# Small autonomous lifting carrier

**Who it is for**
- Labs, integrators and small warehouses that move racks but don't want to build a vehicle.
- Sold from a catalogue, ready to drive. Buyers add software and fittings, and service it with hand tools.
- 200 a year. A middle-priced product: cost matters, but so does reliability.

**Load**
- Drives under a rack, raises it, carries it and sets it down. Payload 50 kg.
- Racks are 325 mm clear underneath and 480 mm between the legs. Pass under with at least 10 mm to spare; raise the rack at least 15 mm, with the full lift in 5 s or less.
- Stays up without power.
- Existing fixtures bolt on with four M4 screws on a 354 x 208 mm rectangle. The load's centre may lie anywhere inside it, up to 150 mm above the lifting surface. The carrier must not tip.

**Driving**
- Indoor floors, 5 % ramps, and floor strips up to 5 mm high, laden.
- At least 1.2 m/s. Laden, on the level, it stops within 1 m from top speed.
- Turns on the spot inside a 650 mm circle. Length 550 mm at most.
- Maps its surroundings, sees obstacles ahead and to both sides, and reads printed codes ahead. Notices contact when reversing.

**Power and surroundings**
- 24 V system. Runs 3 h at a mean draw of 96 W, accessories included.
- Charges unattended at a dock, or from a plug.
- -10 to +60 C, IP22.

**Safety and handling**
- Emergency stops within reach from both sides.
- Holds on the ramp when power fails.
- One person can roll it clear after a stop or a fault.
- Own mass 40 kg at most, for two people to lift.

The designer's answer:

**What 50 kg does to a low vehicle**

I allow about 35 kg for the carrier, so 85 kg moves. Starting on a 5 % ramp takes 42 N for the slope, 17 N for rolling at 2 % and 42 N to gain 0.5 m/s²: 101 N. The rack fixes the height. With the plate's top at 310 mm, 15 mm is free under the rack, and a 40 mm stroke raises the rack 25 mm.

**Turning inside 650 mm**

Two driven wheels on one axle turn the carrier on the spot. The axle lies under the middle. The furthest point, a rear bumper corner, is then 292 mm away, so the circle is 584 mm. With the axle 150 mm further back, the front corners alone would sweep 830 mm.

**Who carries the load, and who grips**

Six wheels on a rigid frame would leave the drive wheels hanging in a dip. Springing the castors instead lets the plate sink: four springs of 20 N/mm give 490/80 = 6 mm under the payload. So four castors are fixed to the frame and carry the load, and each drive wheel trails on a sprung arm.

The spring presses with 200 N, 42 mm behind the pivot; the axle is 90 mm behind it. That gives 93 N at the tyre, and wheel and arm add about 35 N. Each tyre bears about 130 N, laden or not. At a friction of 0.6 both grip with 156 N.

Braking unloads a trailing arm, because the tyre's force acts 40 mm below the pivot. Grip falls to 2 x 0.6 x 130/(1 + 0.6 x 40/90) = 123 N. The motors' rated 5 N m at 82.5 mm radius gives 121 N for the pair, and so do the brakes. That leaves almost no margin against skidding.

**Drive wheels in 81 mm**

Between tyre and frame tunnel there are 81 mm, which must also hold the arm. A planetary gearmotor about 150 mm long would break into the tunnel. I buy 24 V, 200 W hub motors with 165 x 45 mm tyres. At 200 rpm they could give 1.7 m/s, but the controller holds them to 139 rpm, or 1.2 m/s, so that a laden stop takes 0.5 m instead of 1.05. Each has a spring-applied 5 N m brake: 10 N m together, against 41.7 N x 0.0825 m = 3.4 N m on the ramp.

The arms are milled from 6061 and turn, with their bronze bushes, on one 42CrMo4 shaft through both tunnel walls, which keeps the wheels parallel. Rubber buffers end the swing near 4.5 degrees, or 7 mm at the tyre, each way.

**A folded pan as the frame**

A tube frame would still need panels to keep wheel dirt off the electronics. A hat section folded from 2.5 mm S235 does both jobs: the tunnel holds battery and lift, the shelves carry boards, and the wheels run outside. Bulkheads, ledges and castor outriggers are laser cut and tabbed, so they locate themselves for welding. At 200 a year this needs no press tools. The pivot holes are reamed after welding, in one pass.

With the load over a front fixture hole, one castor can bear about 470 N standing and roughly 620 N in a hard stop; it is rated for 70 kg, or 687 N. In that stop the outrigger sees 620 N x 77.5 mm = 48 N m, about 35 MPa even without the shelf that closes it to a box.

The shell is 1.5 mm DC01 with rolled corners, welded and powder coated. The wheel arches are moulded ABS with 3 degrees of draft. Their tool is the one large outlay, spread over 400 pieces a year.

**Lifting from the middle**

A scissor folded to 10 degrees needs 535/tan 10° = 3.0 kN of pull for payload and platform. Four corner screws need synchronising and stand where the castors are. One central Tr16 x 4 screw with a bronze nut needs 535 N x 7 mm x tan(5.2° + 8.8°) = 0.93 N m at a friction of 0.15. The worm gearmotor gives 2.2 N m at 150 rpm, which is 10 mm/s. The 5.2 degree lead stays below the friction angle even at 0.1 (5.9 degrees), but by too little for the thread to hold alone.

The nut only pushes; one size 25 profile rail takes the tilt. A load over a fixture hole gives 490 N x 0.205 m = 101 N m, and hard braking about 25 more, against the block's 330. A pair of 7001 angular contact bearings holds the screw. Column, carriage and base are milled 6061, keyed by tongues so that the screws don't have to locate them.

**Seeing out from under a rack**

The scanner is sunk into the front deck, with its window in the 62 mm gap below the plate. It sees 270 degrees. The plate stands on three posts, one behind the scanner and two further back, all in the blind quarter; so are the antennas and stop buttons. The camera looks out of the front wall. As the rear is blind, a switch bumper wraps it, and the controller reverses only at 0.1 m/s.

A drip at 15 degrees can travel 102 x tan 15° = 27 mm under the raised plate's edge, and the scanner's opening begins 9 mm behind that edge. It therefore gets a foam gasket.

**Power, stopping and leads**

A 24 V, 20 Ah lithium pack feeds a fused power board. Its bay can't grow, so it is built from 28 dense cells of 5 Ah, size 21700. They stand in two layers and take about 106 x 64 x 141 mm of the pack's 119 x 76 x 148 mm. Stop buttons and bumper act on a safety relay that takes the torque off the drivers and drops both brakes. A held button on the rear deck lifts the brakes from the pack or charger, so the carrier can be rolled. Charging contacts under the nose meet the dock; a socket in the rear hatch takes a plug.

No cable moves with the lift. Leads pass it in lidded ducts or saddles. Those to the arms are gripped at the shelf and hang in slack bows.

**Building and servicing**

The frame is welded and coated, then gets castors, drivers, arms and harness. The lift is built on the bench and drops in on two dowels and four M6 screws. Tray, boards and battery follow, then shell, decks and plate. Hex keys, spanners and pliers undo every screw, nut and clip, so hand tools do. The rear hatch reaches the fuses and the battery plug. Changing the pack means removing the plate, the front deck and a strap, and moving some leads aside; I accept that because it charges in place.

**Check against the brief**

- **Rack:** met. 15 mm free below it, 25 mm of lift in 4 s, 30 mm free at each side.
- **Fixtures:** met, four M4 threads on 354 x 208 mm.
- **Stays up without power:** missed, as the thread angle leaves too little margin under vibration. A Tr16 x 2 screw, turned at 300 rpm by a 10:1 worm, must replace this one: its 2.4 degree lead stays below the friction angle even at 0.05 (3.0 degrees). Its thread engages only 1 mm deep instead of 2, so the nut's play and wear are to be worked out, and holding is then to be tested under vibration.
- **Tipping:** missed. With the load over a side hole, 177 mm out, the carrier leans on the castors at 144 mm, by an estimated 1.3 degrees when the load is high. In a full stop with the load high and forward, about 43 N m acts against 45. The nose may dip, but the springs then ease and up to 76 N m holds it. The controller limits bends to 0.5 m/s² sideways. The castors must move forward and outward, past 490 x 177/574 = 151 mm even at rest, and the shell must grow with them, as their wheels already swing within 3 mm of its corners; how far is to be worked out with the wheels swivelled inward, as only 30 mm are left at each side under a rack and 325 - 292 = 33 mm in the turning circle.
- **Ramp:** met, 121 N against 101.
- **5 mm strips:** missed at a creep. With the load in the middle, the front castor pair bears 574 N x 193/346 = 320 N and needs about 206 N to climb from rest; the motors' rated torque gives 121 N. I estimate that it needs a run-up of 0.3 m/s, still to be tested, so it can't back over a strip. Only castor wheels well over 155 mm would do, and they don't fit; will the buyer accept a forward run-up?
- **Speed and stopping:** 1.2 m/s, met. Stopping takes 1.2²/(2 x 1.42) = 0.5 m plus the brakes' delay; to be tested, as grip exceeds braking force by only 2 N.
- **Turning and length:** met, 584 and 500 mm; both are to be checked again once nose and corners have grown.
- **Sensing:** missed for low obstacles; met in layout for what reaches up to the scanner's window, over 227 mm above the floor. Lower obstacles may go unseen; that and the software are to be tested. A safety scanner low in the nose must cover the lower ones, at a price. It is about 80 mm deep and finds only 35 mm there, so the nose must reach out by 45 mm, to 545 of the 550 mm allowed. The scanner's mount and the new nose are to be worked out.
- **Supply and running time:** 24 V, met. 3 h at 96 W take 288 Wh. A 12 Ah pack would hold that only when new and run flat, but the controller parks earlier to keep a reserve, and cold and age cut it further. The 20 Ah pack leaves 480 x 0.95 x 0.8 x 0.8 = 292 Wh after all three. As 292 barely tops 288, an aged pack is to be run down in the cold.
- **Charging:** both ways provided; docking to be tested. A full charge takes at least 5 h at the dock's 4 A, or 10 h at the plug's 2 A.
- **Temperature and IP22:** missed for the battery. Lithium cells may usually be charged only at 0 to 45 °C and run up to 60 °C, and the closed shell gets warmer than the air outside. The pack must get a heater and cells rated for more heat; both, and the heater's place in the tight bay, are to be worked out. All else, and IP22, is to be tested.
- **Emergency stops:** met in the open, one at each rear corner, but missed under a rack, where a hand may not reach them. A radio stop on the safety relay must serve there; a certified receiver, its place and its two channels to the relay are to be worked out.
- **Holding on the ramp:** met, 10 N m against 3.4.
- **Rolling clear:** missed with a dead pack, which needs the charger. It is met in the open while the pack has charge, and the controller parks at 22 V to keep some; reaching the button under a rack is to be tested. The brakes must get a mechanical hand release, pulled at the rear wall; its levers, and how its cables follow the arms, are to be worked out.
- **Mass:** met at 35.4 kg, of which the denser pack adds 0.4. The larger shell, the second scanner, the radio stop, the hand release and the pack's heater have 4.6 kg to share, so it is to be weighed again with them.
- **Cost:** not costed; the bought units, the welded and milled parts and the arches' tool are to be priced before release.

**Open points**

- The model that follows doesn't have the finer lift screw with its faster worm, the moved castors and their larger shell, the low scanner in its longer nose, the radio stop, the brakes' hand release or the heated pack with its hardier cells.
- All hold up its release, and so does the buyer's answer on strips.

design.py (build123d, millimetres) builds the pieces and their assembly, and ends with product, the parts list, where each made piece names the folder of its shop programs. Its other words: bodies: what moves as one, the first standing still; joins: how the copies of a body hold; joints: a tree, each at 0 in the pose drawn; stops: copies that meet at the end of a range; couples: gears, screws, belts and cables; rolls: how it runs on the floor; springs: their two ends; cables: drawn only; order: each copy with the way it comes from, and how far; show: about six seconds of the product at work; along: threaded on before the wire is fixed; carries: the load of its use; yearly: how many are made in a year; spec: the ratings, loads, sizes and flows of such a product; drives: what moves each axis; tools: tool points with their payload; tolerances: datums, sizes and fits that matter, by piece. Part 1 of 4:

FILE: design.py
"""DT-01-S1 lifting carrier: two braked hub motors on sprung arms, four castors and a screw lift in a welded shell.

The front faces -y, the robot's left is +x, and the origin lies on the floor under the drive axle.
"""

import math

from build123d import *


SIDES = (1, -1)
CLEAR_HOLE = {3: 3.4, 4: 4.5, 5: 5.5, 6: 6.6}
SUNK_HEAD = {3: 6.72, 5: 11.2}  # ISO 10642
WELD_NUT = {3: (7.5, 3, 4.5), 4: (9, 3.5, 6), 5: (10, 4, 7)}  # DIN 929: across flats, height, hole for the pilot
WELD_PILOT, TAB_PLAY = 0.6, 0.25
EDGE_BREAK = 0.3  # on the formed panels' cut edges that a hand meets; their blanks are cut square

# Shell
OVERALL, WIDTH, HEIGHT, BUMPER_T = 500, 420, 310, 10
LENGTH = OVERALL - BUMPER_T
CORNER_R = 100
CORNER_X, CORNER_Y = WIDTH / 2 - CORNER_R, LENGTH / 2 - CORNER_R
GROUND_GAP = 22
WALL_T = 1.5
INNER_X, INNER_Y = WIDTH / 2 - WALL_T, LENGTH / 2 - WALL_T
DECK_Z, DECK_T, DECK_SEAM = 224, 2.5, 1
RIM_Z = DECK_Z - DECK_T
POCKET, POCKET_R, POCKET_Z = 78, 22, 202
POCKET_SET = CORNER_R - POCKET
RIM_T, SIDE_RIM_W, END_RIM_W = 3, 16, 14
DECK_SIDE_X, DECK_SIDE_YS = 202.5, (15, 123)
DECK_END_X, DECK_END_Y = 95, 237.5
DECK_SCREWS = [(s * DECK_SIDE_X, y) for s in SIDES for y in DECK_SIDE_YS] + [(s * DECK_END_X, DECK_END_Y) for s in SIDES]
FOOT_L, FOOT_W, FOOT_T, FOOT_HOLE, FOOT_X, FOOT_Y, FOOT_PIN, FOOT_TAB = 30, 19, 5, 10, 88, 128, 9, 14
FEET = [(s * (INNER_X - FOOT_HOLE), e * FOOT_Y, -90 * s) for e in (-1, 1) for s in SIDES] + [(s * FOOT_X, INNER_Y - FOOT_HOLE, 0) for s in SIDES]
DOWEL_D, DOWEL_L, DOWEL_HOLE, DOWEL_SLOT = 4, 10, 4.1, 7  # ISO 2338; of each pair, one stands in a hole and one in a slot
SHELL_DOWELS = [(s * (INNER_X - FOOT_HOLE), -s * (FOOT_Y + FOOT_PIN)) for s in SIDES]
SEAM_SEAL_W, SEAM_SEAL_T, SEAM_STEM_W, SEAM_STEM_H = 12, 2, 1.5, 2.2  # the decks squeeze its stem by a third

# Camera and scanner
WINDOW, WINDOW_Z = 40, 160.5
BRACKET_T, BRACKET_DEPTH, BRACKET_TOP = 2, 16, 210
TAB_X, TAB_Z, TAB_H = 49.5, 199, 15
STAY_X, STAY_Z, STAY_W = -3, 114.5, 6.5
CAMERA_W, CAMERA_H, CAMERA_D, CAMERA_PITCH = 68, 46, 16, 58
CAMERA_PLUG = (-CAMERA_H / 2 - 6, 15, -10)
SCANNER_Y, SCANNER_W, SCANNER_TOP = -191, 50, 264
SCANNER_BASE_H, SCANNER_FOOT_Z, SCANNER_PITCH = 34, 193.5, 36
SEAT_W, SEAT_WALL, SEAT_FLOOR, SEAT_EAR_T = 70, 2, 3, 6
SEAT_SCREWS = [(s * 42, e * 12.5) for s in SIDES for e in SIDES]
SCANNER_LEAD_X, SCANNER_LEAD_Z, SCANNER_LEAD_L, SCANNER_R = 8, 11, 6, 7
GASKET_W, GASKET_T, GASKET_SET, GASKET_PLAY, GASKET_GRIP, GASKET_R = 75, 3, 2, 0.2, 0.5, 5

# Fittings of the rear deck, the rear wall and the rear pockets
SWITCH_AT, SWITCH_TAIL, SERVICE_AT = (-123, 38), 17.1, (-95.5, 31.5)
SERVICE_SCREWS, SERVICE_HOLE = [(9.5, -12), (-9.5, 12)], 3.2  # D-size panel socket
HATCH_W, HATCH_H, HATCH_R, HATCH_GAP, HATCH_Z = 200, 64, 5, 0.5, 178
HATCH_SCREWS = [(s * 93.5, e * 20) for s in SIDES for e in SIDES]
STOP_D, STOP_SET, STOP_COLLAR = 22, 53, 14  # IEC 60947 hole of 22.3
BUTTON_D, CHARGER_X, RELEASE_AT, RESET_AT = 16, -62, (178, 135), (-178, 135)  # IEC 60947 holes of 16.2
BUMPER_H, BUMPER_Z, BUMPER_WRAP, BUMPER_LEAD_X = 80, 70, 60, 24  # it wraps each corner by so many degrees
WALL_GROMMET_D, WALL_GROMMET_BORE, GROMMET_LIP = 15, 11, 2  # it passes the bumper's plug
BUMPER_PLUG_D, BUMPER_PLUG_L, BUMPER_PLUG_THREAD = 10, 28, 5  # M8 x 1, IEC 61076-2-104
SOCKET_AT, SOCKET_THREAD, SOCKET_FLANGE_H, SOCKET_TAIL = (48, 230), 12, 14, 10
ANTENNA_X, ANTENNA_Y, ANTENNA_STUD = 70, 212, 12
ANTENNAS = [(s * ANTENNA_X, ANTENNA_Y) for s in SIDES]

# Charging contacts, under the nose
CHARGE_Y, CHARGE_W, CHARGE_H, CHARGE_T, CHARGE_R = -225, 110, 30, 8, 4
CHARGE_BOSS_W, CHARGE_BOSS_H, CHARGE_BOSS_T, CHARGE_SCREW_X = 76, 24, 4, 47
CONTACT_X, CONTACT_D, CONTACT_T, CONTACT_SUNK, CONTACT_STUD, CONTACT_NUT_H = 20, 20, 3, 2, 20, 2.5
CONTACT_SEAT, CONTACT_CHAMFER = CONTACT_D + 0.3, 0.8

# Lift plate and posts
PLATE_W, PLATE_L, PLATE_H, PLATE_T = 400, 470, 24, 5
NOTCH, NOTCH_R, SKIRT_T = 80, 20, 2
PLATE_UNDER_Z = HEIGHT - PLATE_T
FIXTURE_X, FIXTURE_Y = 177, 104
POST, POST_X, POST_Y = 20, 144, 88
POSTS = [(0, -POST_Y), (POST_X, POST_Y), (-POST_X, POST_Y)]
POST_SEAT, POST_SEAT_R, POST_SEAT_DEPTH, POST_HOLE, POST_CORE, POST_THREAD = 20.5, 2, 3, 25, 4.2, 16
RIB_H, RIB_X, RIB_Y, SOCKET_W = 16, 60, 56, 34
WIPER_W, WIPER_T, WIPER_GAP, WIPER_SLIT = 40, 1.5, 0.8, 5

# Frame
FRAME_T, PAN_GAP = 2.5, 1.5
FLOOR_Z = GROUND_GAP + FRAME_T
TUNNEL_X, SHELF_UNDER_Z = 64, 125
SHELF_Z = SHELF_UNDER_Z + FRAME_T
CASTOR_X, CASTOR_Y, CASTOR_H, CASTOR_D, CASTOR_W, CASTOR_TRAIL = 144, 173, 85, 63, 25, 20
CASTOR_PLATE, CASTOR_PLATE_T, CASTOR_PITCH = 60, 3, 46
OUTRIGGER_T, OUTRIGGER_W, OUTRIGGER_END_X, OUTRIGGER_TAB_X = 2, 72, 176, 120
CASTORS = [(s * CASTOR_X, e * CASTOR_Y) for e in (-1, 1) for s in SIDES]
CASTOR_HOLES = [(s * CASTOR_PITCH / 2, e * CASTOR_PITCH / 2) for s in SIDES for e in SIDES]
TAB_L, BULKHEAD_TABS, WING_TAB_X = 20, (-40, 40), 150
BULKHEAD_Y, BULKHEAD_X, BULKHEAD_Z, REAR_BULKHEAD_Y = 118, 189, 212, 124
BAY_Y = BULKHEAD_Y + FRAME_T
TIE_Y, TIE_X, TIE_Z = 205.5, 178, 150
GROMMET_W, GROMMET_H, FRONT_GROMMET, REAR_GROMMET = 24, 30, (48, 192), (44, 54)
LEAD_GROMMET_D, LEAD_GROMMET_X, LEAD_GROMMET_Y = 22, 93, -76
MOTOR_LEAD_D, MOTOR_LEAD_X, MOTOR_LEAD_BOW, BRAKE_LEAD_D, BRAKE_LEAD_X = 6, 89, (-67, 91), 3.5, 98
BRAKE_BOW_X, BRAKE_BOW_Y, BRAKE_BOW_Z = 116, -76, 90
DUCT_X, DUCT_Y, DUCT_L, DUCT_W, DUCT_H, DUCT_T, DUCT_PITCH = 89, 37, 134, 40, 16, 1.2, 100
SADDLE_W, SADDLE_H, SADDLE_T, SADDLE_L, SADDLE_HOLE, SADDLE_BARB, SADDLE_TIP = 20, 14, 1.6, 6, 4.8, 0.5, 3
DROP_SADDLE, LOW_SADDLES, LIP_SADDLES = (-98, 105), [(-40, 45), (60, 45)], [(-36, 141), (4, 141)]
DRAIN_D, DRAINS = 5, [(s * 30, -108) for s in SIDES]
LEDGE_Z, LEDGE_Y, LEDGE_L, LEDGE_W, LEDGE_T = 66, 37, 160, 20, 6
BASE_SCREW_X, BASE_SCREW_PITCH = 53, 134
NOTCH_X, NOTCH_Y = 121, 88
ARCH_R, ARCH_T, ARCH_X, ARCH_DRAFT, ARCH_FOOT, ARCH_LAP, ARCH_ROOT_R, ARCH_EAR = 96, 2, 197, 3, 2.5, 3, 0.8, (116, 25)

# Drive wheels and suspension
WHEEL_D, WHEEL_W, WHEEL_X, RIM_D = 165, 45, 170, 130
AXLE_Z, AXLE_D, AXLE_FLATS, AXLE_END_X = WHEEL_D / 2, 16, 14, 96
ELBOW_D, ELBOW_L = 12, 14
BRAKE_X, BRAKE_D, BRAKE_T, BRAKE_GLAND = 137, 84, 19, 6
ARM_X, ARM_W, ARM_HUB_R = 112, 28, 15
PIVOT_Y, PIVOT_Z, PIVOT_D, JOURNAL_FIT, PIVOT_JOURNAL_D = -90, 40, 20, 0.04, 16
ARM_RISE, ARM_SWING = AXLE_Z - PIVOT_Z, 4.5
JAW_L, JAW_W, JAW_GAP, JAW_UNDER, CAP_H, CAP_GRIP, CAP_R, CAP_SCREW = 42, 16.05, 1, 16, 26, 14, 3, 14
ARM_NECK, ARM_KNEE, ARM_HEEL = 61, (66, -4), 84
SPRING_D, SPRING_WIRE, SPRING_COILS, SPRING_FREE, SPRING_L = 22, 3.2, 8, 65, 55  # 20 N/mm, 200 N as fitted
SPRING_ARM, SPRING_POCKET, SPRING_PLAY = 42, 3, 0.6
SPRING_Y, SPRING_Z = PIVOT_Y + SPRING_ARM, PIVOT_Z + ARM_HUB_R - SPRING_POCKET
SPRING_SEAT_T, SPRING_SPIGOT_L, SPRING_SCREW_L, SPRING_SCREW_HOLE = 4, 9, 25, 5.2
DROOP_Y, DROOP_Z, DROOP_W, DROOP_END = 5, 40, 28, 10
BUSH_D, BUSH_L, BUSH_FLANGE_D, BUSH_FLANGE_T, BUSH_PRESS = 20, 12, 24, 2, 0.04
SHIM_D, SHIM_T, CLIP_D, CLIP_OD, CLIP_T, CLIP_PLAY, SHAFT_TAIL = 22, 1, 12, 23, 1.3, 0.3, 5
KEEPER_L, KEEPER_H, KEEPER_T, KEEPER_DEPTH, KEEPER_PITCH = 44, 16, 3, 3, 28
KEEPER_Z = PIVOT_Z + PIVOT_D / 2 - KEEPER_DEPTH + KEEPER_H / 2
BUFFER_D, BUFFER_H, BUFFER_STUD = 15, 8, 8

# Lift drive
STROKE, OVERRUN = 40, 2
BASE_T, BASE_PILOT, BASE_X, BASE_FRONT, BASE_BACK = 10, 36, 62, -74, 121
BASE_Z = LEDGE_Z + BASE_T
GEARBOX_W, GEARBOX_H, LIFT_MOTOR_D, LIFT_MOTOR_END, LIFT_MOTOR_X = 56, 38, 38, 112, 9
LIFT_MOTOR_Z = -GEARBOX_H / 2 - 1
LIFT_MOTOR_GLAND = (LIFT_MOTOR_X - LIFT_MOTOR_D / 2 - 8, 80, LIFT_MOTOR_Z)
GEARBOX_SCREWS = [(s * 20, e * 20) for s in SIDES for e in SIDES]
JOURNAL_D, JOURNAL_FLAT, GEARMOTOR_SHAFT = 10, 4.5, 18
COUPLING_D, COUPLING_L, COUPLING_HUB, COUPLING_SET = 25, 30, 10, (5, 25)
COUPLING_Z = LEDGE_Z + GEARMOTOR_SHAFT - COUPLING_HUB
BEARING_Z, BEARING_ID, BEARING_OD, BEARING_W = 116, 12, 28, 8  # 7001
COLLAR_Z = BEARING_Z + 2 * BEARING_W
HOUSING_D, HOUSING_BORE, HOUSING_NECK, HOUSING_FLANGE_D, HOUSING_FLANGE_T = 44, 30, 24, 68, 6
HOUSING_SPIGOT, HOUSING_SHOULDER, HOUSING_TOP_Z = 3, 5, 133.4
LID_T, LID_SPIGOT, LID_BORE, LID_CIRCLE = 3.5, 2, 23, 36
SCREW_D, SCREW_LEAD, SCREW_ROOT, SCREW_FLANK = 16, 4, 11.5, 15  # Tr16 x 4, ISO 2904
SCREW_FOOT_Z, SCREW_THREAD_Z, SCREW_RUNOUT_Z, SCREW_TOP_Z = COUPLING_Z + COUPLING_L - COUPLING_HUB, 108, 141, 210
SCREW_COLLAR_H, SCREW_RELIEF_D, SCREW_CHAMFER = 2.5, 11.3, 2.5
NUT_Z, NUT_L, NUT_D, NUT_FLANGE_D, NUT_FLANGE_T, NUT_CIRCLE = 143, 22, 26, 46, 8, 36
NUT_BORE, NUT_ROOT, NUT_BACKLASH, NUT_CHAMFER = 12, 16.5, 0.25, 2.5
NUT_DOWEL, NUT_DOWEL_DEPTH = (0, -NUT_CIRCLE / 2), 5
CARRIAGE_Z, CARRIAGE_T = NUT_Z + NUT_FLANGE_T, 10
CARRIAGE_TOP_Z = CARRIAGE_Z + CARRIAGE_T
CARRIAGE_NOSE_X = 26
CARRIAGE_EDGE = [(CARRIAGE_NOSE_X, -105), (CARRIAGE_NOSE_X, -32), (79, 21), (79, 50), (120, 75), (161, 75), (161, 105), (112, 105), (80, 92)]
POST_Z = CARRIAGE_TOP_Z - POST_SEAT_DEPTH

# Lift guide
#   One size 25 profile rail. Its block bears 330 N m of tilt either way; the rated load at the plate's edge gives 115, hard braking 25 more.
BLOCK_Y, BLOCK_Z, BLOCK_W, BLOCK_L, BLOCK_STEEL_L, BLOCK_H, BLOCK_PITCH, BLOCK_THREAD = 50, 122, 48, 84, 58, 34.5, 35, 8  # HGH25CA
RAIL_Y, RAIL_W, RAIL_H, RAIL_PITCH, RAIL_SUNK = BLOCK_Y + 40, 23, 22, 60, 9  # HGR25
GUIDE_GROOVE, GROOVE_PLAY = 2, 0.1
COLUMN_W, COLUMN_D, COLUMN_COUNTERBORE, COLUMN_SUNK, COLUMN_THREAD, COLUMN_DRILL = 50, 30, 11, 6, 19, 23
COLUMN_Y, COLUMN_H = RAIL_Y - GUIDE_GROOVE + COLUMN_D / 2, CARRIAGE_TOP_Z + STROKE + OVERRUN + BUFFER_H - BASE_Z
COLUMN_SCREWS, STOP_PLATE_SCREWS = [(s * 17, e * 8) for s in SIDES for e in SIDES], [(s * 17, 0) for s in SIDES]
RAIL_SCREW_ZS = [COLUMN_H / 2 + k * RAIL_PITCH for k in (-1, 0, 1)]
HANGER_W, HANGER_T = 80, 25
HANGER_Y, HANGER_H = BLOCK_Y + GUIDE_GROOVE - HANGER_T / 2, CARRIAGE_Z - BASE_Z - BUFFER_H - OVERRUN
HANGER_SCREWS = [(s * 32, e * 6) for s in SIDES for e in SIDES]
BLOCK_HOLES = [(s * BLOCK_PITCH / 2, e * BLOCK_PITCH / 2) for s in SIDES for e in SIDES]
TONGUE_W, TONGUE_H, TONGUE_PLAY, COLUMN_TONGUE, HANGER_TONGUE, HANGER_TONGUE_Y = 10, 3, 0.1, 20, 36, -3
LOWER_BUFFERS, UPPER_BUFFERS = [(s * 31, HANGER_Y) for s in SIDES], [(s * 38, 82) for s in SIDES]
STOP_PLATE_W, STOP_PLATE_L, STOP_PLATE_T = 96, 44, 5
UPRIGHT_X, UPRIGHT_Y, UPRIGHT_W, UPRIGHT_T, UPRIGHT_FOOT = -40, -56, 30, 3, 22
UPRIGHT_SCREWS = [(-15, 8), (-15, -8)]
END_SWITCH_ZS, END_SWITCH_L, END_SWITCH_GAP = (CARRIAGE_Z, CARRIAGE_TOP_Z + STROKE), 32, 1
FLAG_L, FLAG_T, FLAG_PITCH, FLAG_THREAD, FLAG_DRILL = 36, 3, 26, 6, 8
FLAG_HOLES = [(-CARRIAGE_NOSE_X, UPRIGHT_Y + e * FLAG_PITCH / 2, CARRIAGE_T / 2) for e in SIDES]
IMU_AT, IMU_PITCH = (18, -56), 40

# Battery and electronics
PAD_T, PAD_SET, PAD_PLAY, PAD_L, PAD_W, PAD_R = 4, 3, 0.5, 70, 30, 3  # the strap squeezes the pads above and below; those at the sides only guide
BATTERY_W, BATTERY_L, BATTERY_H = 2 * (TUNNEL_X - PAD_T - PAD_PLAY), TIE_Y - BAY_Y - 2 * (PAD_T + PAD_PLAY), 148
BATTERY_Y, BATTERY_Z = -(BAY_Y + TIE_Y) / 2, FLOOR_Z + PAD_SET
STRAP_Y, STRAP_W, STRAP_T, STRAP_FOOT_X, SHELF_SCREW_X = -181, 32, 2, 89, 81
STRAP_Z = BATTERY_Z + BATTERY_H + PAD_SET
STRAP_SCREWS = [(s * SHELF_SCREW_X, STRAP_Y + e * 8) for s in SIDES for e in SIDES]
TRAY_SCREW_X, TRAY_SCREW_YS, TRAY_EAR = 177, (148, 192), 7
TRAY_SCREWS = [(s * TRAY_SCREW_X, y) for s in SIDES for y in TRAY_SCREW_YS]
LUG_T, UNIT_X, UNIT_Z = 3, 127, 172
DRIVER_PITCH, COMPUTER_PITCH, ROUTER_PITCH, RELAY_PITCH, RECEIVER_PITCH, RESISTOR_PITCH = 100, 114, 114, 96, 56, 62
RECEIVER_Z = 88
FLOOR_UNITS = [((-20, 184), 180, DRIVER_PITCH), ((39, 184), 0, RELAY_PITCH), ((0, -48), 90, RESISTOR_PITCH)]  # lift driver, safety relay, brake resistor
TRAY_X, TRAY_FRONT, TRAY_BACK, TRAY_T, TRAY_LIP, TRAY_TONGUE, TRAY_RELIEF = 170, 125, 219, 2, 20, 21, 2
STANDOFF_D, STANDOFF_H, BOARD_T, BOARD_HOLE, BOARD_R = 4.2, 10, 1.6, 3.2, 3
BOARD_Z = SHELF_Z + STANDOFF_H
POWER_AT, POWER_SIZE, POWER_MIDDLE = (36, 170), (220, 86), 22
POWER_HOLES = [(u, v) for u in (-83, 0, 83, 127) for v in (-38, 38)]
CONTROL_AT, CONTROL_SIZE = (-111, 170), (110, 86)
CONTROL_HOLES = [(u, v) for u in (-50, 50) for v in (-38, 38)]
POWER_SOCKETS = {
    "battery": (18, -8), "lift": (15, 33), "right": (33, 33), "left": (51, 33), "safety": (69.5, -35), "dock": (-6, 28), "charger": (-21, 28), "switch": (-35, -4),
    "accessory": (-36, 33), "scanner": (-49, 34), "router": (-60, 34), "computer": (-71, 34), "link": (-81, 13),
    "right brake": (93, -35), "left brake": (103, -35), "torque off": (114.5, -35), "release": (47, -35),
}
FUSE_AT, FUSE_PEG = (39, -8), 2.4
CONTROL_SOCKETS = {"link": (47, 9), "bus": (34, 29), "serial": (21, 29), "high": (-14, 29), "low": (-30, 29), "inertial": (12, -27), "receiver": (-46, 10)}
BOARD_SCREWS = [(at[0] + u, at[1] + v) for at, holes in ((POWER_AT, POWER_HOLES), (CONTROL_AT, CONTROL_HOLES)) for u, v in holes]

BOTTOM = (Align.CENTER, Align.CENTER, Align.MIN)
TOP = (Align.CENTER, Align.CENTER, Align.MAX)


def on_circle(diameter, start=45):
    """Four places on a bolt circle."""
    return [(diameter / 2 * math.cos(math.radians(a)), diameter / 2 * math.sin(math.radians(a))) for a in range(start, 360, 90)]


def both_halves(edge):
    """An outline from its +x half."""
    return edge + [(-x, y) for x, y in reversed(edge)]


def turned(profile):
    """The half section (r, z) of a round piece."""
    with BuildSketch(Plane.XZ) as half:
        with BuildLine():
            Polyline(*profile, close=True)
        make_face()
    return half.sketch


def bent(line, thickness, plane):
    """The section of a folded sheet about its middle line, with an inside radius of one thickness."""
    with BuildSketch(plane) as strip:
        with BuildLine():
            FilletPolyline(*line, radius=1.5 * thickness)
            offset(amount=thickness / 2, side=Side.BOTH, kind=Kind.ARC)
        make_face()
        for end, before in ((line[0], line[1]), (line[-1], line[-2])):
            angle = math.degrees(math.atan2(end[1] - before[1], end[0] - before[0]))
            with Locations(Location(end, angle)):
                Rectangle(thickness, 1.2 * thickness, align=(Align.MIN, Align.CENTER), mode=Mode.SUBTRACT)
    return strip.sketch


def is_cut(face, thickness):
    """A face of a sheet piece that is no wider than the sheet is thick."""
    return face.area < thickness * face.outer_wire().length / 2


def border(faces):
    """The edges at which these faces end."""
    edges = [edge for face in faces for edge in face.edges()]
    return ShapeList(edge for edge in edges if edges.count(edge) == 1)


def lower_rim(strip, thickness):
    """The two long lower edges of a strip that stands on edge."""
    return strip.edges().group_by(Axis.Z)[0].filter_by(lambda edge: edge.length > 2 * thickness)


# Shell

FOOT_SLOT_Z = SHELF_Z + FOOT_T / 2


def wall_half():
    """Half of the wall: two rolled corners, each cut down to its pocket's floor."""
    start = math.asin(POCKET_SET / CORNER_R)
    near, far = 2 * CORNER_R * math.sin(start), 2 * CORNER_R * math.cos(start)
    with BuildPart() as wall:
        with BuildSketch():
            RectangleRounded(WIDTH, LENGTH, CORNER_R)
            RectangleRounded(2 * INNER_X, 2 * INNER_Y, CORNER_R - WALL_T, mode=Mode.SUBTRACT)
            Rectangle(WIDTH, LENGTH, align=(Align.CENTER, Align.MAX), mode=Mode.INTERSECT)
        extrude(amount=RIM_Z - GROUND_GAP)
        with BuildSketch(Plane.XY.offset(POCKET_Z - GROUND_GAP)):
            with Locations(Location((CORNER_X, -CORNER_Y), -90), Location((-CORNER_X, -CORNER_Y), 180)):
                Polygon((0, 0), (far, near), (near, far), align=None)
        extrude(amount=DECK_Z - POCKET_Z, mode=Mode.SUBTRACT)
        with Locations(*[(s * INNER_X, -FOOT_Y, FOOT_SLOT_Z - GROUND_GAP) for s in SIDES]):  # for the feet's tabs
            Box(2 * WALL_T, FOOT_TAB + TAB_PLAY, FOOT_T + TAB_PLAY, mode=Mode.SUBTRACT)
    return wall.part


WALL_FACE = Plane((0, -INNER_Y, -GROUND_GAP), x_dir=(1, 0, 0), z_dir=(0, -1, 0))


def open_edges(wall):
    """All edges of a wall's outer skin but the butt seam and the top, which the deck covers; and the inner side of its lower rim."""
    skin = wall.faces().filter_by(lambda face: not is_cut(face, WALL_T) and face.normal_at().dot(face.center()) > 0)
    outer = border(skin).filter_by_position(Axis.Y, -LENGTH, -WALL_T).filter_by_position(Axis.Z, WALL_T, RIM_Z - GROUND_GAP - WALL_T)
    return outer + lower_rim(wall, WALL_T)


def make_front_wall(edge_break=EDGE_BREAK):
    with BuildPart() as wall:
        add(wall_half())
        with BuildSketch(WALL_FACE):
            with Locations((0, WINDOW_Z)):
                Rectangle(WINDOW, WINDOW)
            with Locations((TAB_X, TAB_Z), (-TAB_X, TAB_Z)):
                Rectangle(BRACKET_T + 2 * TAB_PLAY, TAB_H + 2 * TAB_PLAY)
            with Locations((STAY_X, STAY_Z)):
                Rectangle(STAY_W + 2 * TAB_PLAY, BRACKET_T + 2 * TAB_PLAY)
        extrude(amount=WALL_T, mode=Mode.SUBTRACT)
        if edge_break:
            chamfer(open_edges(wall), edge_break)
    return wall.part


def make_rear_wall(edge_break=EDGE_BREAK):
    with BuildPart() as wall:
        add(wall_half())
        with BuildSketch(WALL_FACE):  # openings for the hatch, the bumper's grommet and two feet
            with Locations((0, HATCH_Z)):
                RectangleRounded(HATCH_W, HATCH_H, HATCH_R)
            with Locations((-BUMPER_LEAD_X, BUMPER_Z)):
                Circle(WALL_GROMMET_D / 2)
            with Locations(*[(s * FOOT_X, FOOT_SLOT_Z) for s in SIDES]):
                Rectangle(FOOT_TAB + TAB_PLAY, FOOT_T + TAB_PLAY)
        extrude(amount=WALL_T, mode=Mode.SUBTRACT)
        if edge_break:
            chamfer(open_edges(wall), edge_break)
    return wall.part


def make_pocket_wall():
    """Its origin is the centre of the shell's corner."""
    reach = math.sqrt((CORNER_R - WALL_T) ** 2 - POCKET_SET**2)
    with BuildPart() as wall:
        with BuildSketch():
            with Locations((CORNER_R, CORNER_R)):
                RectangleRounded(2 * (POCKET + WALL_T), 2 * (POCKET + WALL_T), POCKET_R + WALL_T)
                RectangleRounded(2 * POCKET, 2 * POCKET, POCKET_R, mode=Mode.SUBTRACT)
            Rectangle(reach, reach, align=Align.MIN, mode=Mode.INTERSECT)
        extrude(amount=RIM_Z - POCKET_Z)
    return wall.part


def make_pocket_floor():
    with BuildPart() as floor:
        with BuildSketch():
            with Locations((CORNER_R, CORNER_R)):
                RectangleRounded(2 * (POCKET + WALL_T), 2 * (POCKET + WALL_T), POCKET_R + WALL_T)
            Circle(CORNER_R - WALL_T, mode=Mode.INTERSECT)
        extrude(amount=WALL_T)
    return floor.part


def make_button_floor():
    """A stop button stands in each rear pocket, open to a palm from above, behind and beside"""
    with BuildPart() as floor:
        add(make_pocket_floor())
        with Locations((STOP_SET, STOP_SET)):
            Hole((STOP_D + 0.3) / 2)
    return floor.part


def make_side_rim():
    with BuildPart() as rim:
        Box(SIDE_RIM_W, 2 * CORNER_Y, RIM_T, align=(Align.MAX, Align.CENTER, Align.MIN))
        with Locations(*[(DECK_SIDE_X - INNER_X, e * y) for e in SIDES for y in DECK_SIDE_YS]):
            Hole(3 / 2)
    return rim.part


def make_end_rim():
    with BuildPart() as rim:
        Box(2 * CORNER_X, END_RIM_W, RIM_T, align=(Align.CENTER, Align.MAX, Align.MIN))
        with Locations(*[(s * DECK_END_X, DECK_END_Y - INNER_Y) for s in SIDES]):
            Hole(3 / 2)
    return rim.part


def make_shell_foot():
    """Its holes are finished first; then its tab goes into the wall, and it is welded while screwed to a fixture with the pan's holes"""
    with BuildPart() as foot:
        with BuildSketch() as plan:
            with Locations((0, FOOT_HOLE)):
                Rectangle(FOOT_L, FOOT_W, align=(Align.CENTER, Align.MAX))
            fillet(plan.vertices().group_by(Axis.Y)[0], 6)
            with Locations((0, FOOT_HOLE)):
                Rectangle(FOOT_TAB, WALL_T, align=(Align.CENTER, Align.MIN))
        extrude(amount=FOOT_T)
        Hole(5 / 2)
        with Locations((FOOT_PIN, 0)):
            Hole(DOWEL_D / 2)
    return foot.part


def folded_flange(width, depth, thickness):
    """A flange that rises along +z from the edge y = 0 of a sheet lying on z = 0."""
    with BuildPart() as flange:
        with BuildSketch(Plane.YZ):
            with Locations((0, 2 * thickness)):
                Circle(2 * thickness)
                Circle(thickness, mode=Mode.SUBTRACT)
                Rectangle(2 * thickness, 2 * thickness, align=(Align.MIN, Align.MAX), mode=Mode.INTERSECT)
            with Locations((thickness, 2 * thickness)):
                Rectangle(thickness, depth - 2 * thickness, align=Align.MIN)
        extrude(amount=width / 2, both=True)
    return flange.part


def make_camera_bracket():
    """Web on z = 0 about the camera's axis; its three tabs show in the front wall."""
    t, top, low = BRACKET_T, BRACKET_TOP - WINDOW_Z, STAY_Z + 1.5 * BRACKET_T - WINDOW_Z
    half = TAB_X - 1.5 * t
    with BuildPart() as bracket:
        with BuildSketch():
            with Locations((0, low)):
                Rectangle(2 * half, top - low, align=(Align.CENTER, Align.MIN))
            Rectangle(WINDOW, WINDOW, mode=Mode.SUBTRACT)
            with Locations((0, top)):  # room for the scanner's seat
                RectangleRounded(SEAT_W + 8, 44, 3, mode=Mode.SUBTRACT)
        extrude(amount=t)
        with Locations(*[Location((s * half, (top + low + t) / 2), -90 * s) for s in SIDES]):
            add(folded_flange(top - low - t, BRACKET_DEPTH, t))
        with Locations(Location((0, low), 180)):
            add(folded_flange(2 * (half - t), BRACKET_DEPTH, t))
        with Locations(*[(s * TAB_X, TAB_Z - WINDOW_Z, BRACKET_DEPTH) for s in SIDES]):
            Box(t, TAB_H, WALL_T, align=BOTTOM)
        with Locations((STAY_X, STAY_Z - WINDOW_Z, BRACKET_DEPTH)):
            Box(STAY_W, t, WALL_T, align=BOTTOM)
        with GridLocations(CAMERA_PITCH, 0, 2, 1):
            Hole(WELD_NUT[3][2] / 2)
    return bracket.part


def make_camera_tube():
    with BuildPart() as tube:
        with BuildSketch():
            RectangleRounded(WINDOW + 2 * BRACKET_T, WINDOW + 2 * BRACKET_T, BRACKET_T)
            Rectangle(WINDOW, WINDOW, mode=Mode.SUBTRACT)
        extrude(amount=BRACKET_DEPTH - BRACKET_T)
    return tube.part


def make_hatch_frame():
    """Lies behind the rear wall's opening, so that the hatch sits flush"""
    with BuildPart() as frame:
        with BuildSketch():
            RectangleRounded(HATCH_W + 16, HATCH_H + 12, HATCH_R)
            RectangleRounded(HATCH_W - 26, HATCH_H - 6, HATCH_R, mode=Mode.SUBTRACT)
        extrude(amount=RIM_T)
        with Locations(*HATCH_SCREWS):
            Hole(3 / 2)
    return frame.part


def make_service_hatch():
    """Behind it lie the battery's plug, which parts the whole robot from the pack, the bumper's plug and all fuses"""
    with BuildPart() as hatch:
        with BuildSketch():
            RectangleRounded(HATCH_W - 2 * HATCH_GAP, HATCH_H - 2 * HATCH_GAP, HATCH_R - HATCH_GAP)
        extrude(amount=WALL_T)
        with Locations(*HATCH_SCREWS):
            Hole(CLEAR_HOLE[3] / 2)
        with Locations((-CHARGER_X, 0)):
            Hole((BUTTON_D + 0.2) / 2)
    return hatch.part


def deck_half(end):
    """A deck cover with its screw and post holes: end is -1 at the front, 1 at the rear."""
    with BuildPart() as deck:
        with BuildSketch():
            RectangleRounded(WIDTH, LENGTH, CORNER_R)
            with GridLocations(WIDTH, LENGTH, 2, 2):
                RectangleRounded(2 * POCKET, 2 * POCKET, POCKET_R, mode=Mode.SUBTRACT)
            with Locations(*POSTS):
                RectangleRounded(POST_HOLE, POST_HOLE, 1.5, mode=Mode.SUBTRACT)
            with Locations((0, end * (LENGTH + DECK_SEAM) / 2)):
                Rectangle(WIDTH, LENGTH, mode=Mode.INTERSECT)
        extrude(amount=DECK_T)
        with Locations(*[(x, end * y, DECK_T) for x, y in DECK_SCREWS]):
            CounterSinkHole(CLEAR_HOLE[3] / 2, SUNK_HEAD[3] / 2, counter_sink_angle=90)
    return deck.part


def make_front_deck():
    with BuildPart() as deck:
        add(deck_half(-1))
        with BuildSketch():
            with Locations((0, SCANNER_Y)):
                RectangleRounded(SEAT_W, SEAT_W, 3)
        extrude(amount=DECK_T, mode=Mode.SUBTRACT)
        with Locations(*[(x, SCANNER_Y + y, DECK_T) for x, y in SEAT_SCREWS]):
            CounterSinkHole(CLEAR_HOLE[3] / 2, SUNK_HEAD[3] / 2, counter_sink_angle=90)
    return deck.part


def make_rear_deck():
    with BuildPart() as deck:
        add(deck_half(1))
        with BuildSketch():
            with Locations(SWITCH_AT):
                Rectangle(12.9, 19.2)  # cut-out of a 21 x 15 rocker switch
            with Locations(SERVICE_AT):
                Circle(12)
                with Locations(*SERVICE_SCREWS):
                    Circle(SERVICE_HOLE / 2)
            with Locations(*ANTENNAS):
                Circle(ANTENNA_STUD / 2 + 0.25)
            with Locations(RELEASE_AT, RESET_AT):
                Circle((BUTTON_D + 0.2) / 2)
        extrude(amount=DECK_T, mode=Mode.SUBTRACT)
    return deck.part


def make_scanner_seat():
    """Black cup that hangs under the front deck, with z = 0 against it."""
    depth, outer = RIM_Z - SCANNER_FOOT_Z, SEAT_W + 2 * SEAT_WALL
    with BuildPart() as seat:
        with BuildSketch():
            RectangleRounded(outer, outer, 3 + SEAT_WALL)
        extrude(amount=-depth - SEAT_FLOOR)
        with BuildSketch():
            RectangleRounded(96, 37, 5)
            RectangleRounded(GASKET_W, GASKET_W, GASKET_R)
        extrude(amount=-SEAT_EAR_T)
        with BuildSketch():  # the ears set the gasket's squeeze
            Rectangle(GASKET_W + 2 * GASKET_PLAY, GASKET_W + 2 * GASKET_PLAY)
        extrude(amount=-GASKET_SET, mode=Mode.SUBTRACT)
        with BuildSketch():
            RectangleRounded(SEAT_W, SEAT_W, 3)
        extrude(amount=-depth, mode=Mode.SUBTRACT)
        with Locations(*SEAT_SCREWS):
            Hole(4 / 2)  # for M3 heat-set inserts
        with GridLocations(SCANNER_PITCH, SCANNER_PITCH, 2, 2):
            Hole(CLEAR_HOLE[3] / 2)
        with BuildSketch(Plane.XZ):  # way for the scanner's leads
            with Locations((0, SCANNER_LEAD_Z - depth)):
                SlotOverall(30, 13)
        extrude(amount=-SEAT_W, mode=Mode.SUBTRACT)
    return seat.part


def make_scanner_gasket():
    """Closed-cell foam that hugs the scanner and is squeezed by a third between seat and deck, so that no drip gets into the seat"""
    with BuildPart() as gasket:
        with BuildSketch():
            RectangleRounded(GASKET_W, GASKET_W, GASKET_R)
            RectangleRounded(SCANNER_W - 2 * GASKET_GRIP, SCANNER_W - 2 * GASKET_GRIP, SCANNER_R - GASKET_GRIP, mode=Mode.SUBTRACT)
        extrude(amount=GASKET_T)
    return gasket.part


def make_wiper():
    """Four dust lips round a post, glued at their rim only and slit so that they give; the plate above keeps drips off"""
    window = POST + 2 * WIPER_GAP
    with BuildPart() as wiper:
        with BuildSketch():
            RectangleRounded(WIPER_W, WIPER_W, 4)
            Rectangle(window, window, mode=Mode.SUBTRACT)
            with PolarLocations(window / math.sqrt(2), 4, 45):
                SlotOverall(2 * WIPER_SLIT, WIPER_T, mode=Mode.SUBTRACT)
        extrude(amount=WIPER_T)
    return wiper.part


def make_charging_block():
    """z = 0 lies on the pan's floor; the robot drives forward over the dock's sprung fingers"""
    with BuildPart() as block:
        with BuildSketch():
            RectangleRounded(CHARGE_W, CHARGE_H, CHARGE_R)
        extrude(amount=-CHARGE_T)
        with BuildSketch():
            RectangleRounded(CHARGE_BOSS_W, CHARGE_BOSS_H, CHARGE_R)
        extrude(amount=CHARGE_BOSS_T)
        with Locations(*[(s * CONTACT_X, 0, CHARGE_BOSS_T) for s in SIDES]):
            CounterBoreHole(CLEAR_HOLE[5] / 2, CONTACT_SEAT / 2, CONTACT_SUNK)
        with GridLocations(2 * CHARGE_SCREW_X, 0, 2, 1):
            Hole(4 / 2)
    return block.part


def make_charging_contact():
    r = CONTACT_D / 2
    with BuildPart() as contact:
        revolve(turned([(0, -CONTACT_STUD), (2, -CONTACT_STUD), (2.5, 0.5 - CONTACT_STUD), (2.5, 0), (r, 0), (r, CONTACT_T - CONTACT_CHAMFER), (r - CONTACT_CHAMFER, CONTACT_T), (0, CONTACT_T)]), Axis.Z)
    return contact.part


# Lift plate


def plate_outline(inset=0):
    with BuildSketch() as cross:
        Rectangle(PLATE_W, PLATE_L - 2 * NOTCH)
        Rectangle(PLATE_W - 2 * NOTCH, PLATE_L)
        fillet(cross.vertices(), NOTCH_R)
        if inset:
            offset(amount=-inset)
    return cross.sketch


def make_lift_plate():
    with BuildPart() as plate:
        extrude(plate_outline(), PLATE_T)
        with Locations(*[(x, y, PLATE_T) for x, y in POSTS]):
            CounterSinkHole(CLEAR_HOLE[5] / 2, SUNK_HEAD[5] / 2, counter_sink_angle=90)
        with GridLocations(2 * FIXTURE_X, 2 * FIXTURE_Y, 2, 2):
            Hole(4 / 2)
    return plate.part


def make_plate_skirt(edge_break=EDGE_BREAK):
    with BuildPart() as skirt:
        with BuildSketch():
            add(plate_outline())
            add(plate_outline(SKIRT_T), mode=Mode.SUBTRACT)
            Rectangle(PLATE_W, PLATE_L, align=(Align.CENTER, Align.MAX), mode=Mode.INTERSECT)
        extrude(amount=PLATE_H - PLATE_T)
        if edge_break:
            chamfer(lower_rim(skirt, SKIRT_T), edge_break)
    return skirt.part


def rib(length, crossing, notch_y):
    """A rib with two halving notches; y = 0 lies against the plate"""
    with BuildPart() as strip:
        with BuildSketch():
            Rectangle(length - 2 * SKIRT_T - 0.5, RIB_H, align=(Align.CENTER, Align.MAX))
            with Locations((crossing, notch_y), (-crossing, notch_y)):
                Rectangle(PLATE_T + TAB_PLAY, RIB_H + TAB_PLAY, mode=Mode.SUBTRACT)
        extrude(amount=PLATE_T / 2, both=True)
    return strip.part


def make_long_rib():
    return rib(PLATE_L, RIB_Y, -RIB_H)


def make_cross_rib():
    return rib(PLATE_W, RIB_X, 0)


def make_post_socket():
    with BuildPart() as socket:
        with BuildSketch():
            RectangleRounded(SOCKET_W, SOCKET_W, 4)
            RectangleRounded(POST + 1, POST + 1, 1.5, mode=Mode.SUBTRACT)
        extrude(amount=PLATE_T)
    return socket.part


def post_section():
    """The 20 x 20 profile with four slots of 6."""
    h = POST / 2
    side = [(h, 1.5 - h), (h, -3.1), (h - 1.8, -3.1), (h - 1.8, -5.5), (6.6, -5.5), (3.9, -2.8)]
    side += [(x, -y) for x, y in reversed(side)]
    return [(c * x - s * y, s * x + c * y) for c, s in ((1, 0), (0, 1), (-1, 0), (0, -1)) for x, y in side]


def make_post():
    length = PLATE_UNDER_Z - POST_Z
    with BuildPart() as post:
        with BuildSketch():
            Polygon(*post_section(), align=None)
            Circle(POST_CORE / 2, mode=Mode.SUBTRACT)
        extrude(amount=length)
        with Locations((0, 0, 0), (0, 0, length)):
            Hole(5 / 2, POST_THREAD)
    return post.part


# Frame


def make_base_pan(edge_break=EDGE_BREAK):
    """A hat section: the tunnel between its webs and the room above its shelves are dry, the wheels run outside under the shelves."""
    t, web, shelf = FRAME_T, TUNNEL_X + FRAME_T / 2, SHELF_Z - GROUND_GAP
    line = both_halves([(web, t / 2), (web, shelf - t / 2), (INNER_X, shelf - t / 2)][::-1])
    with BuildPart() as pan:
        extrude(bent(line, t, Plane.XZ), INNER_Y, both=True)
        with BuildSketch():
            RectangleRounded(2 * (INNER_X - PAN_GAP), 2 * (INNER_Y - PAN_GAP), CORNER_R - WALL_T - PAN_GAP)
            with GridLocations(WIDTH, 0, 2, 1):
                RectangleRounded(WIDTH - 2 * NOTCH_X, 2 * NOTCH_Y, 6, mode=Mode.SUBTRACT)
            for y, wings in ((-BULKHEAD_Y - t / 2, True), (-TIE_Y - t / 2, True), (REAR_BULKHEAD_Y + t / 2, False)):
                with Locations(*[(x, y) for x in BULKHEAD_TABS + wings * (WING_TAB_X, -WING_TAB_X)]):
                    Rectangle(TAB_L + TAB_PLAY, t + TAB_PLAY, mode=Mode.SUBTRACT)
            with Locations(*[(s * OUTRIGGER_TAB_X, e * CASTOR_Y) for s in SIDES for e in SIDES]), GridLocations(0, OUTRIGGER_W - OUTRIGGER_T, 1, 2):
                Rectangle(TAB_L + TAB_PLAY, OUTRIGGER_T + TAB_PLAY, mode=Mode.SUBTRACT)
            with Locations((0, CHARGE_Y)):
                RectangleRounded(CHARGE_BOSS_W + 0.8, CHARGE_BOSS_H + 0.8, CHARGE_R, mode=Mode.SUBTRACT)
            with Locations(SHELL_DOWELS[1]):
                SlotOverall(DOWEL_SLOT, DOWEL_HOLE, rotation=math.degrees(math.atan2(*SHELL_DOWELS[1][::-1])), mode=Mode.SUBTRACT)
        extrude(amount=shelf, mode=Mode.INTERSECT)
        with Locations(*[(0, y, z - LEDGE_T / 2 - GROUND_GAP) for y, z in ((LEDGE_Y, LEDGE_Z), (DROOP_Y, DROOP_Z))]):
            Box(2 * (TUNNEL_X + t), TAB_L + TAB_PLAY, LEDGE_T + TAB_PLAY, mode=Mode.SUBTRACT)
        if edge_break:  # outline and slots, on both faces
            chamfer(border(pan.faces().filter_by(lambda face: is_cut(face, t))), edge_break)
        with BuildSketch(Plane.YZ):
            with Locations((PIVOT_Y, PIVOT_Z - GROUND_GAP)):
                Circle(PIVOT_D / 2)
            with Locations((DROP_SADDLE[0], DROP_SADDLE[1] - GROUND_GAP)):
                Circle(SADDLE_HOLE / 2)
        extrude(amount=TUNNEL_X + t, both=True, mode=Mode.SUBTRACT)
        with BuildSketch(Plane.YZ):
            with Locations((PIVOT_Y, KEEPER_Z - GROUND_GAP)), GridLocations(KEEPER_PITCH, 0, 2, 1):
                Circle(4 / 2)
            with Locations(*[(y, z - GROUND_GAP) for y, z in LOW_SADDLES]):
                Circle(SADDLE_HOLE / 2)
        extrude(amount=TUNNEL_X + t, mode=Mode.SUBTRACT)
        with Locations(*[foot[:2] for foot in FEET]):
            Hole(CLEAR_HOLE[6] / 2)
        with Locations(SHELL_DOWELS[0]):
            Hole(DOWEL_HOLE / 2)
        with Locations(*[(s * ARM_X, SPRING_Y) for s in SIDES]):
            Hole(WELD_NUT[5][2] / 2)
        with Locations(*STRAP_SCREWS, *TRAY_SCREWS):
            Hole(WELD_NUT[4][2] / 2)
        with Locations((0, LEAD_GROMMET_Y)), GridLocations(2 * LEAD_GROMMET_X, 0, 2, 1):
            Hole(LEAD_GROMMET_D / 2)
        with Locations((0, CHARGE_Y)), GridLocations(2 * CHARGE_SCREW_X, 0, 2, 1):
            Hole(CLEAR_HOLE[4] / 2)
        with GridLocations(2 * ARCH_EAR[0], 2 * ARCH_EAR[1], 2, 2):
            Hole(3 / 2)
        with Locations((0, DUCT_Y)), GridLocations(2 * DUCT_X, DUCT_PITCH, 2, 2):
            Hole(3 / 2)
        for at, angle, pitch in FLOOR_UNITS:
            with Locations(Location(at, angle)), GridLocations(0, pitch, 1, 2):
                Hole(3 / 2)
        with Locations(*DRAINS):
            Hole(DRAIN_D / 2)
    return pan.part


def bulkhead_outline(top, wing=0):
    """A cross member that stands in the tunnel, with wings that prop the shelves; y is the height above the floor."""
    with BuildSketch() as plate:
        with Locations((0, FLOOR_Z)):
            Rectangle(2 * TUNNEL_X - TAB_PLAY, top - FLOOR_Z, align=(Align.CENTER, Align.MIN))
        chamfer(plate.vertices().group_by(Axis.Y)[0], FRAME_T + 1)
        with Locations(*[(x, FLOOR_Z) for x in BULKHEAD_TABS]):
            Rectangle(TAB_L, FRAME_T - 0.5, align=(Align.CENTER, Align.MAX))
        if wing:
            with Locations((0, SHELF_Z)):
                Rectangle(2 * wing, top - SHELF_Z, align=(Align.CENTER, Align.MIN))
                with GridLocations(2 * WING_TAB_X, 0, 2, 1):
                    Rectangle(TAB_L, FRAME_T - 0.5, align=(Align.CENTER, Align.MAX))
        fillet(plate.vertices().group_by(Axis.Y)[-1], 10 if wing else 3)
    return plate.sketch


def make_front_bulkhead():
    with BuildPart() as bulkhead:
        with BuildSketch():
            add(bulkhead_outline(BULKHEAD_Z, BULKHEAD_X))
            with Locations((0, 115)):
                RectangleRounded(84, 84, 12, mode=Mode.SUBTRACT)
            with Locations((0, FRONT_GROMMET[1])), GridLocations(2 * FRONT_GROMMET[0], 0, 2, 1):
                SlotOverall(GROMMET_H, GROMMET_W, mode=Mode.SUBTRACT)
        extrude(amount=FRAME_T)
        for x, pitch in ((UNIT_X, DRIVER_PITCH), (-UNIT_X, DRIVER_PITCH), (-UNIT_X, COMPUTER_PITCH), (UNIT_X, ROUTER_PITCH)):
            with Locations((x, UNIT_Z)), GridLocations(pitch, 0, 2, 1):
                Hole(3 / 2)
    return bulkhead.part


def make_rear_bulkhead():
    with BuildPart() as bulkhead:
        with BuildSketch():
            add(bulkhead_outline(SHELF_UNDER_Z))
            with Locations((0, REAR_GROMMET[1])), GridLocations(2 * REAR_GROMMET[0], 0, 2, 1):
                SlotOverall(GROMMET_H, GROMMET_W, mode=Mode.SUBTRACT)
        extrude(amount=FRAME_T)
        with Locations((0, RECEIVER_Z)), GridLocations(0, RECEIVER_PITCH, 1, 2):
            Hole(3 / 2)
    return bulkhead.part


def make_end_tie():
    with BuildPart() as tie:
        with BuildSketch():
            add(bulkhead_outline(TIE_Z, TIE_X))
            with Locations((0, 93)):
                RectangleRounded(84, 44, 12, mode=Mode.SUBTRACT)
        extrude(amount=FRAME_T)
    return tie.part


def make_lift_ledge():
    """Its tab sits in the tunnel's web; the dowel's hole is its origin."""
    edge = TUNNEL_X - BASE_SCREW_X
    with BuildPart() as ledge:
        with BuildSketch() as plan:
            with Locations((edge, 0)):
                Rectangle(LEDGE_W, LEDGE_L, align=(Align.MAX, Align.CENTER))
            fillet(plan.vertices().group_by(Axis.X)[0], 6)
            with Locations((edge, 0)):
                Rectangle(FRAME_T - 0.5, TAB_L, align=(Align.MIN, Align.CENTER))
        extrude(amount=LEDGE_T)
        Hole(DOWEL_D / 2)
        with GridLocations(0, BASE_SCREW_PITCH, 1, 2):
            Hole(6 / 2)
    return ledge.part

def make_outrigger():
    """A channel that closes a box with the shelf and carries a castor, whose plate lies under the origin; its root toward -x butts on the web."""
    t, high, half, root = OUTRIGGER_T, SHELF_UNDER_Z - CASTOR_H, (OUTRIGGER_W - OUTRIGGER_T) / 2, TUNNEL_X + FRAME_T - CASTOR_X
    with BuildPart() as outrigger:
        extrude(bent(both_halves([(half, high), (half, t / 2)]), t, Plane.YZ.offset(root)), OUTRIGGER_END_X - CASTOR_X - root)
        chamfer(outrigger.edges().filter_by(Axis.Y).group_by(Axis.Z)[-1].group_by(Axis.X)[0], FRAME_T + 1)
        with Locations((OUTRIGGER_TAB_X - CASTOR_X, 0, high)), GridLocations(0, 2 * half, 1, 2):
            Box(TAB_L, t, FRAME_T - 0.5, align=BOTTOM)
        with Locations(*CASTOR_HOLES):
            Hole(WELD_NUT[5][2] / 2)
    return outrigger.part


def make_droop_stop():
    """Its tab sits in the tunnel's web; its buffer, at the origin, catches the arm when the wheel hangs free."""
    root = TUNNEL_X + FRAME_T - ARM_X
    with BuildPart() as stop:
        with BuildSketch() as plan:
            with Locations((root, 0)):
                Rectangle(DROOP_END - root, DROOP_W, align=(Align.MIN, Align.CENTER))
            fillet(plan.vertices().group_by(Axis.X)[-1], 6)
            with Locations((root, 0)):
                Rectangle(FRAME_T - 0.5, TAB_L, align=(Align.MAX, Align.CENTER))
        extrude(amount=LEDGE_T)
        Hole(4 / 2)
    return stop.part


def arch_room(wall=0):
    """The room over a tyre that has risen until its arm's buffer is squeezed hard, from the shelf up, with drafted sides; wall adds to it all round."""
    near, far, lean = NOTCH_X + 1 + ARCH_T - wall, ARCH_X + wall, ARCH_R * math.tan(math.radians(ARCH_DRAFT))
    with BuildPart() as room:
        with BuildSketch(Plane.XZ):
            Polygon((near, 0), (far, 0), (far - lean, ARCH_R), (near + lean, ARCH_R), align=None)
        extrude(amount=ARCH_R, both=True)
        with Locations(Location((WHEEL_X, 0, AXLE_Z - SHELF_Z), (0, 90, 0))):
            Cylinder(ARCH_R + wall, WHEEL_D, mode=Mode.INTERSECT)
        fillet([e for e in room.edges() if e.center().Z > 1], 1 + wall)
    return room.part


def make_wheel_arch():
    """Closes the shelf over a tyre and its brake; z = 0 lies on the shelf, and two lips locate it in the notch."""
    edge = INNER_X - PAN_GAP
    with BuildPart() as arch:
        add(arch_room(ARCH_T))
        with BuildSketch():
            with Locations(((NOTCH_X - ARCH_LAP + edge) / 2, 0)):
                RectangleRounded(edge - NOTCH_X + ARCH_LAP, 2 * (NOTCH_Y + ARCH_LAP), 3)
            with Locations(*[(ARCH_EAR[0] + 4, e * ARCH_EAR[1]) for e in SIDES]):
                SlotOverall(20, 12)
        extrude(amount=ARCH_FOOT)
        fillet(arch.faces().filter_by(Plane.XY).sort_by(Axis.Z)[-1].inner_wires()[0].edges(), ARCH_ROOT_R)
        add(arch_room(), mode=Mode.SUBTRACT)
        with Locations(*[(WHEEL_X, e * (NOTCH_Y - 0.3 - ARCH_T / 2)) for e in SIDES]):
            Box(WHEEL_W, ARCH_T, FRAME_T, align=TOP)
        with Locations(*[(ARCH_EAR[0], e * ARCH_EAR[1]) for e in SIDES]):
            Hole(CLEAR_HOLE[3] / 2)
    return arch.part


def make_battery_strap():
    """z = 0 lies on the shelves."""
    t, high = STRAP_T, STRAP_Z - SHELF_Z
    line = both_halves([(STRAP_FOOT_X, t / 2), (TUNNEL_X + t / 2, t / 2), (TUNNEL_X + t / 2, high + t / 2)])
    with BuildPart() as strap:
        extrude(bent(line, t, Plane.XZ), STRAP_W / 2, both=True)
        with Locations(*[(x, y - STRAP_Y) for x, y in STRAP_SCREWS]):
            Hole(5.5 / 2)
    return strap.part


def make_battery_pad():
    with BuildPart() as pad:
        with BuildSketch():
            RectangleRounded(PAD_L, PAD_W, PAD_R)
        extrude(amount=PAD_T)
    return pad.part


def make_board_tray():
    """Its screws lie on ears beside the boards; a tongue runs on through the lip and holds the bumper's socket."""
    t, bend_y = TRAY_T, TRAY_BACK - 2 * TRAY_T
    with BuildPart() as tray:
        extrude(bent([(TRAY_FRONT, t / 2), (TRAY_BACK - t / 2, t / 2), (TRAY_BACK - t / 2, TRAY_LIP)], t, Plane.YZ), TRAY_X, both=True)
        with Locations((SOCKET_AT[0], bend_y - t)):
            Box(TRAY_TONGUE + 2 * TRAY_RELIEF, TRAY_LIP, TRAY_LIP, align=(Align.CENTER, Align.MIN, Align.MIN), mode=Mode.SUBTRACT)
        with BuildSketch():
            with Locations((0, sum(TRAY_SCREW_YS) / 2)):
                RectangleRounded(2 * (TRAY_SCREW_X + TRAY_EAR), TRAY_SCREW_YS[1] - TRAY_SCREW_YS[0] + 2 * TRAY_EAR, TRAY_EAR - 1)
            with Locations(SOCKET_AT):
                Circle(TRAY_TONGUE / 2)
                Rectangle(TRAY_TONGUE, SOCKET_AT[1] - bend_y + t, align=(Align.CENTER, Align.MAX))
        extrude(amount=t)
        with Locations(*TRAY_SCREWS):
            Hole(CLEAR_HOLE[4] / 2)
        with Locations(*BOARD_SCREWS):
            Hole(STANDOFF_D / 2)
        with Locations(SOCKET_AT):
            Hole(SOCKET_THREAD / 2 + 0.25)
        with BuildSketch(Plane.XZ.offset(-TRAY_BACK)):
            with Locations(*[(x, z - SHELF_Z) for x, z in LIP_SADDLES]):
                Circle(SADDLE_HOLE / 2)
        extrude(amount=t, mode=Mode.SUBTRACT)
    return tray.part


def bare_board(size, holes, middle=0):
    with BuildPart() as board:
        with BuildSketch():
            with Locations((middle, 0)):
                RectangleRounded(*size, BOARD_R)
        extrude(amount=BOARD_T)
        with Locations(*holes):
            Hole(BOARD_HOLE / 2)
    return board.part


def make_power_board():
    with BuildPart() as board:
        add(bare_board(POWER_SIZE, POWER_HOLES, POWER_MIDDLE))
        with Locations(FUSE_AT):
            Hole(FUSE_PEG / 2)
    return board.part


def make_control_board():
    return bare_board(CONTROL_SIZE, CONTROL_HOLES)


# Suspension


def arm_outline():
    """Side view of the arm about its pivot: the spring stands on its back, and the axle's jaw trails behind."""
    jaw_from, jaw_to, r = -PIVOT_Y - JAW_L / 2, -PIVOT_Y + JAW_L / 2, ARM_HUB_R
    with BuildSketch() as side:
        Polygon((-r, -r), (r, -r), ARM_KNEE, (ARM_HEEL, JAW_UNDER), (jaw_to, JAW_UNDER), (jaw_to, ARM_RISE), (jaw_from, ARM_RISE), (ARM_NECK, r), (-r, r), align=None)
        fillet([v for v in side.vertices() if v.X < jaw_to - 1 and v.Y < ARM_RISE - 1], 10)
    return side.sketch


M6_THREAD, M6_DRILL, M4_THREAD, M4_DRILL = 17, 21, 10, 13


def blind_thread(d, pitch, thread, drilled):
    """The half section of a tapped hole that runs down from z = 0 and ends in the drill's point."""
    core = (d - pitch) / 2
    return turned([(0, 0), (d / 2, 0), (d / 2, -thread), (core, -thread), (core, -drilled), (0, -drilled - core / math.tan(math.radians(70)))])


def tapped_hole(d, pitch, thread, drilled):
    with BuildPart() as hole:
        revolve(blind_thread(d, pitch, thread, drilled), Axis.Z)
    return hole.part


ARM_HOLES = [(0, e * CAP_SCREW - PIVOT_Y, ARM_RISE) for e in SIDES]


def make_suspension_arm():
    """Pivot along x through the origin; one piece serves both sides."""
    with BuildPart() as arm:
        with BuildSketch(Plane.YZ):
            add(arm_outline())
        extrude(amount=ARM_W / 2, both=True)
        mouth = BUSH_D / 2
        with BuildSketch(Plane.XY):
            Polygon((-ARM_W / 2, 0), (ARM_W / 2, 0), (ARM_W / 2, mouth + 0.5), (ARM_W / 2 - 0.5, mouth), (0.5 - ARM_W / 2, mouth), (-ARM_W / 2, mouth + 0.5), align=None)
        revolve(axis=Axis.X, mode=Mode.SUBTRACT)
        with Locations((0, -PIVOT_Y, ARM_RISE)):  # the jaw takes the axle's flats
            Box(ARM_W, JAW_W, AXLE_FLATS, mode=Mode.SUBTRACT)
        with Locations((0, SPRING_ARM, ARM_HUB_R)):
            Hole((SPRING_D + SPRING_PLAY) / 2, SPRING_POCKET)
        with Locations(*ARM_HOLES):
            add(tapped_hole(6, 1, M6_THREAD, M6_DRILL), mode=Mode.SUBTRACT)
    return arm.part


CAP_COUNTERBORE, CAP_JAW_W = 11, AXLE_D + 0.3  # the arm's jaw alone locates the axle


def make_axle_cap():
    """The axle's centre is its origin; it stands clear of the arm, so that the screws squeeze the flats, and carries a buffer."""
    with BuildPart() as cap:
        with BuildSketch(Plane.XY.offset(JAW_GAP)):
            RectangleRounded(ARM_W, JAW_L, CAP_R)
        extrude(amount=CAP_H)
        Box(ARM_W, CAP_JAW_W, AXLE_FLATS, mode=Mode.SUBTRACT)
        with Locations((0, 0, JAW_GAP + CAP_H)):
            add(tapped_hole(4, 0.7, M4_THREAD, M4_DRILL), mode=Mode.SUBTRACT)
            with GridLocations(0, 2 * CAP_SCREW, 1, 2):
                CounterBoreHole(CLEAR_HOLE[6] / 2, CAP_COUNTERBORE / 2, CAP_H - CAP_GRIP)
    return cap.part


SPRING_BORE, SPRING_TOP_Z = SPRING_D - 2 * SPRING_WIRE, SPRING_Z + SPRING_L
SPRING_SCREW_DEPTH = SPRING_TOP_Z + SPRING_SEAT_T - SHELF_Z + SPRING_SCREW_L
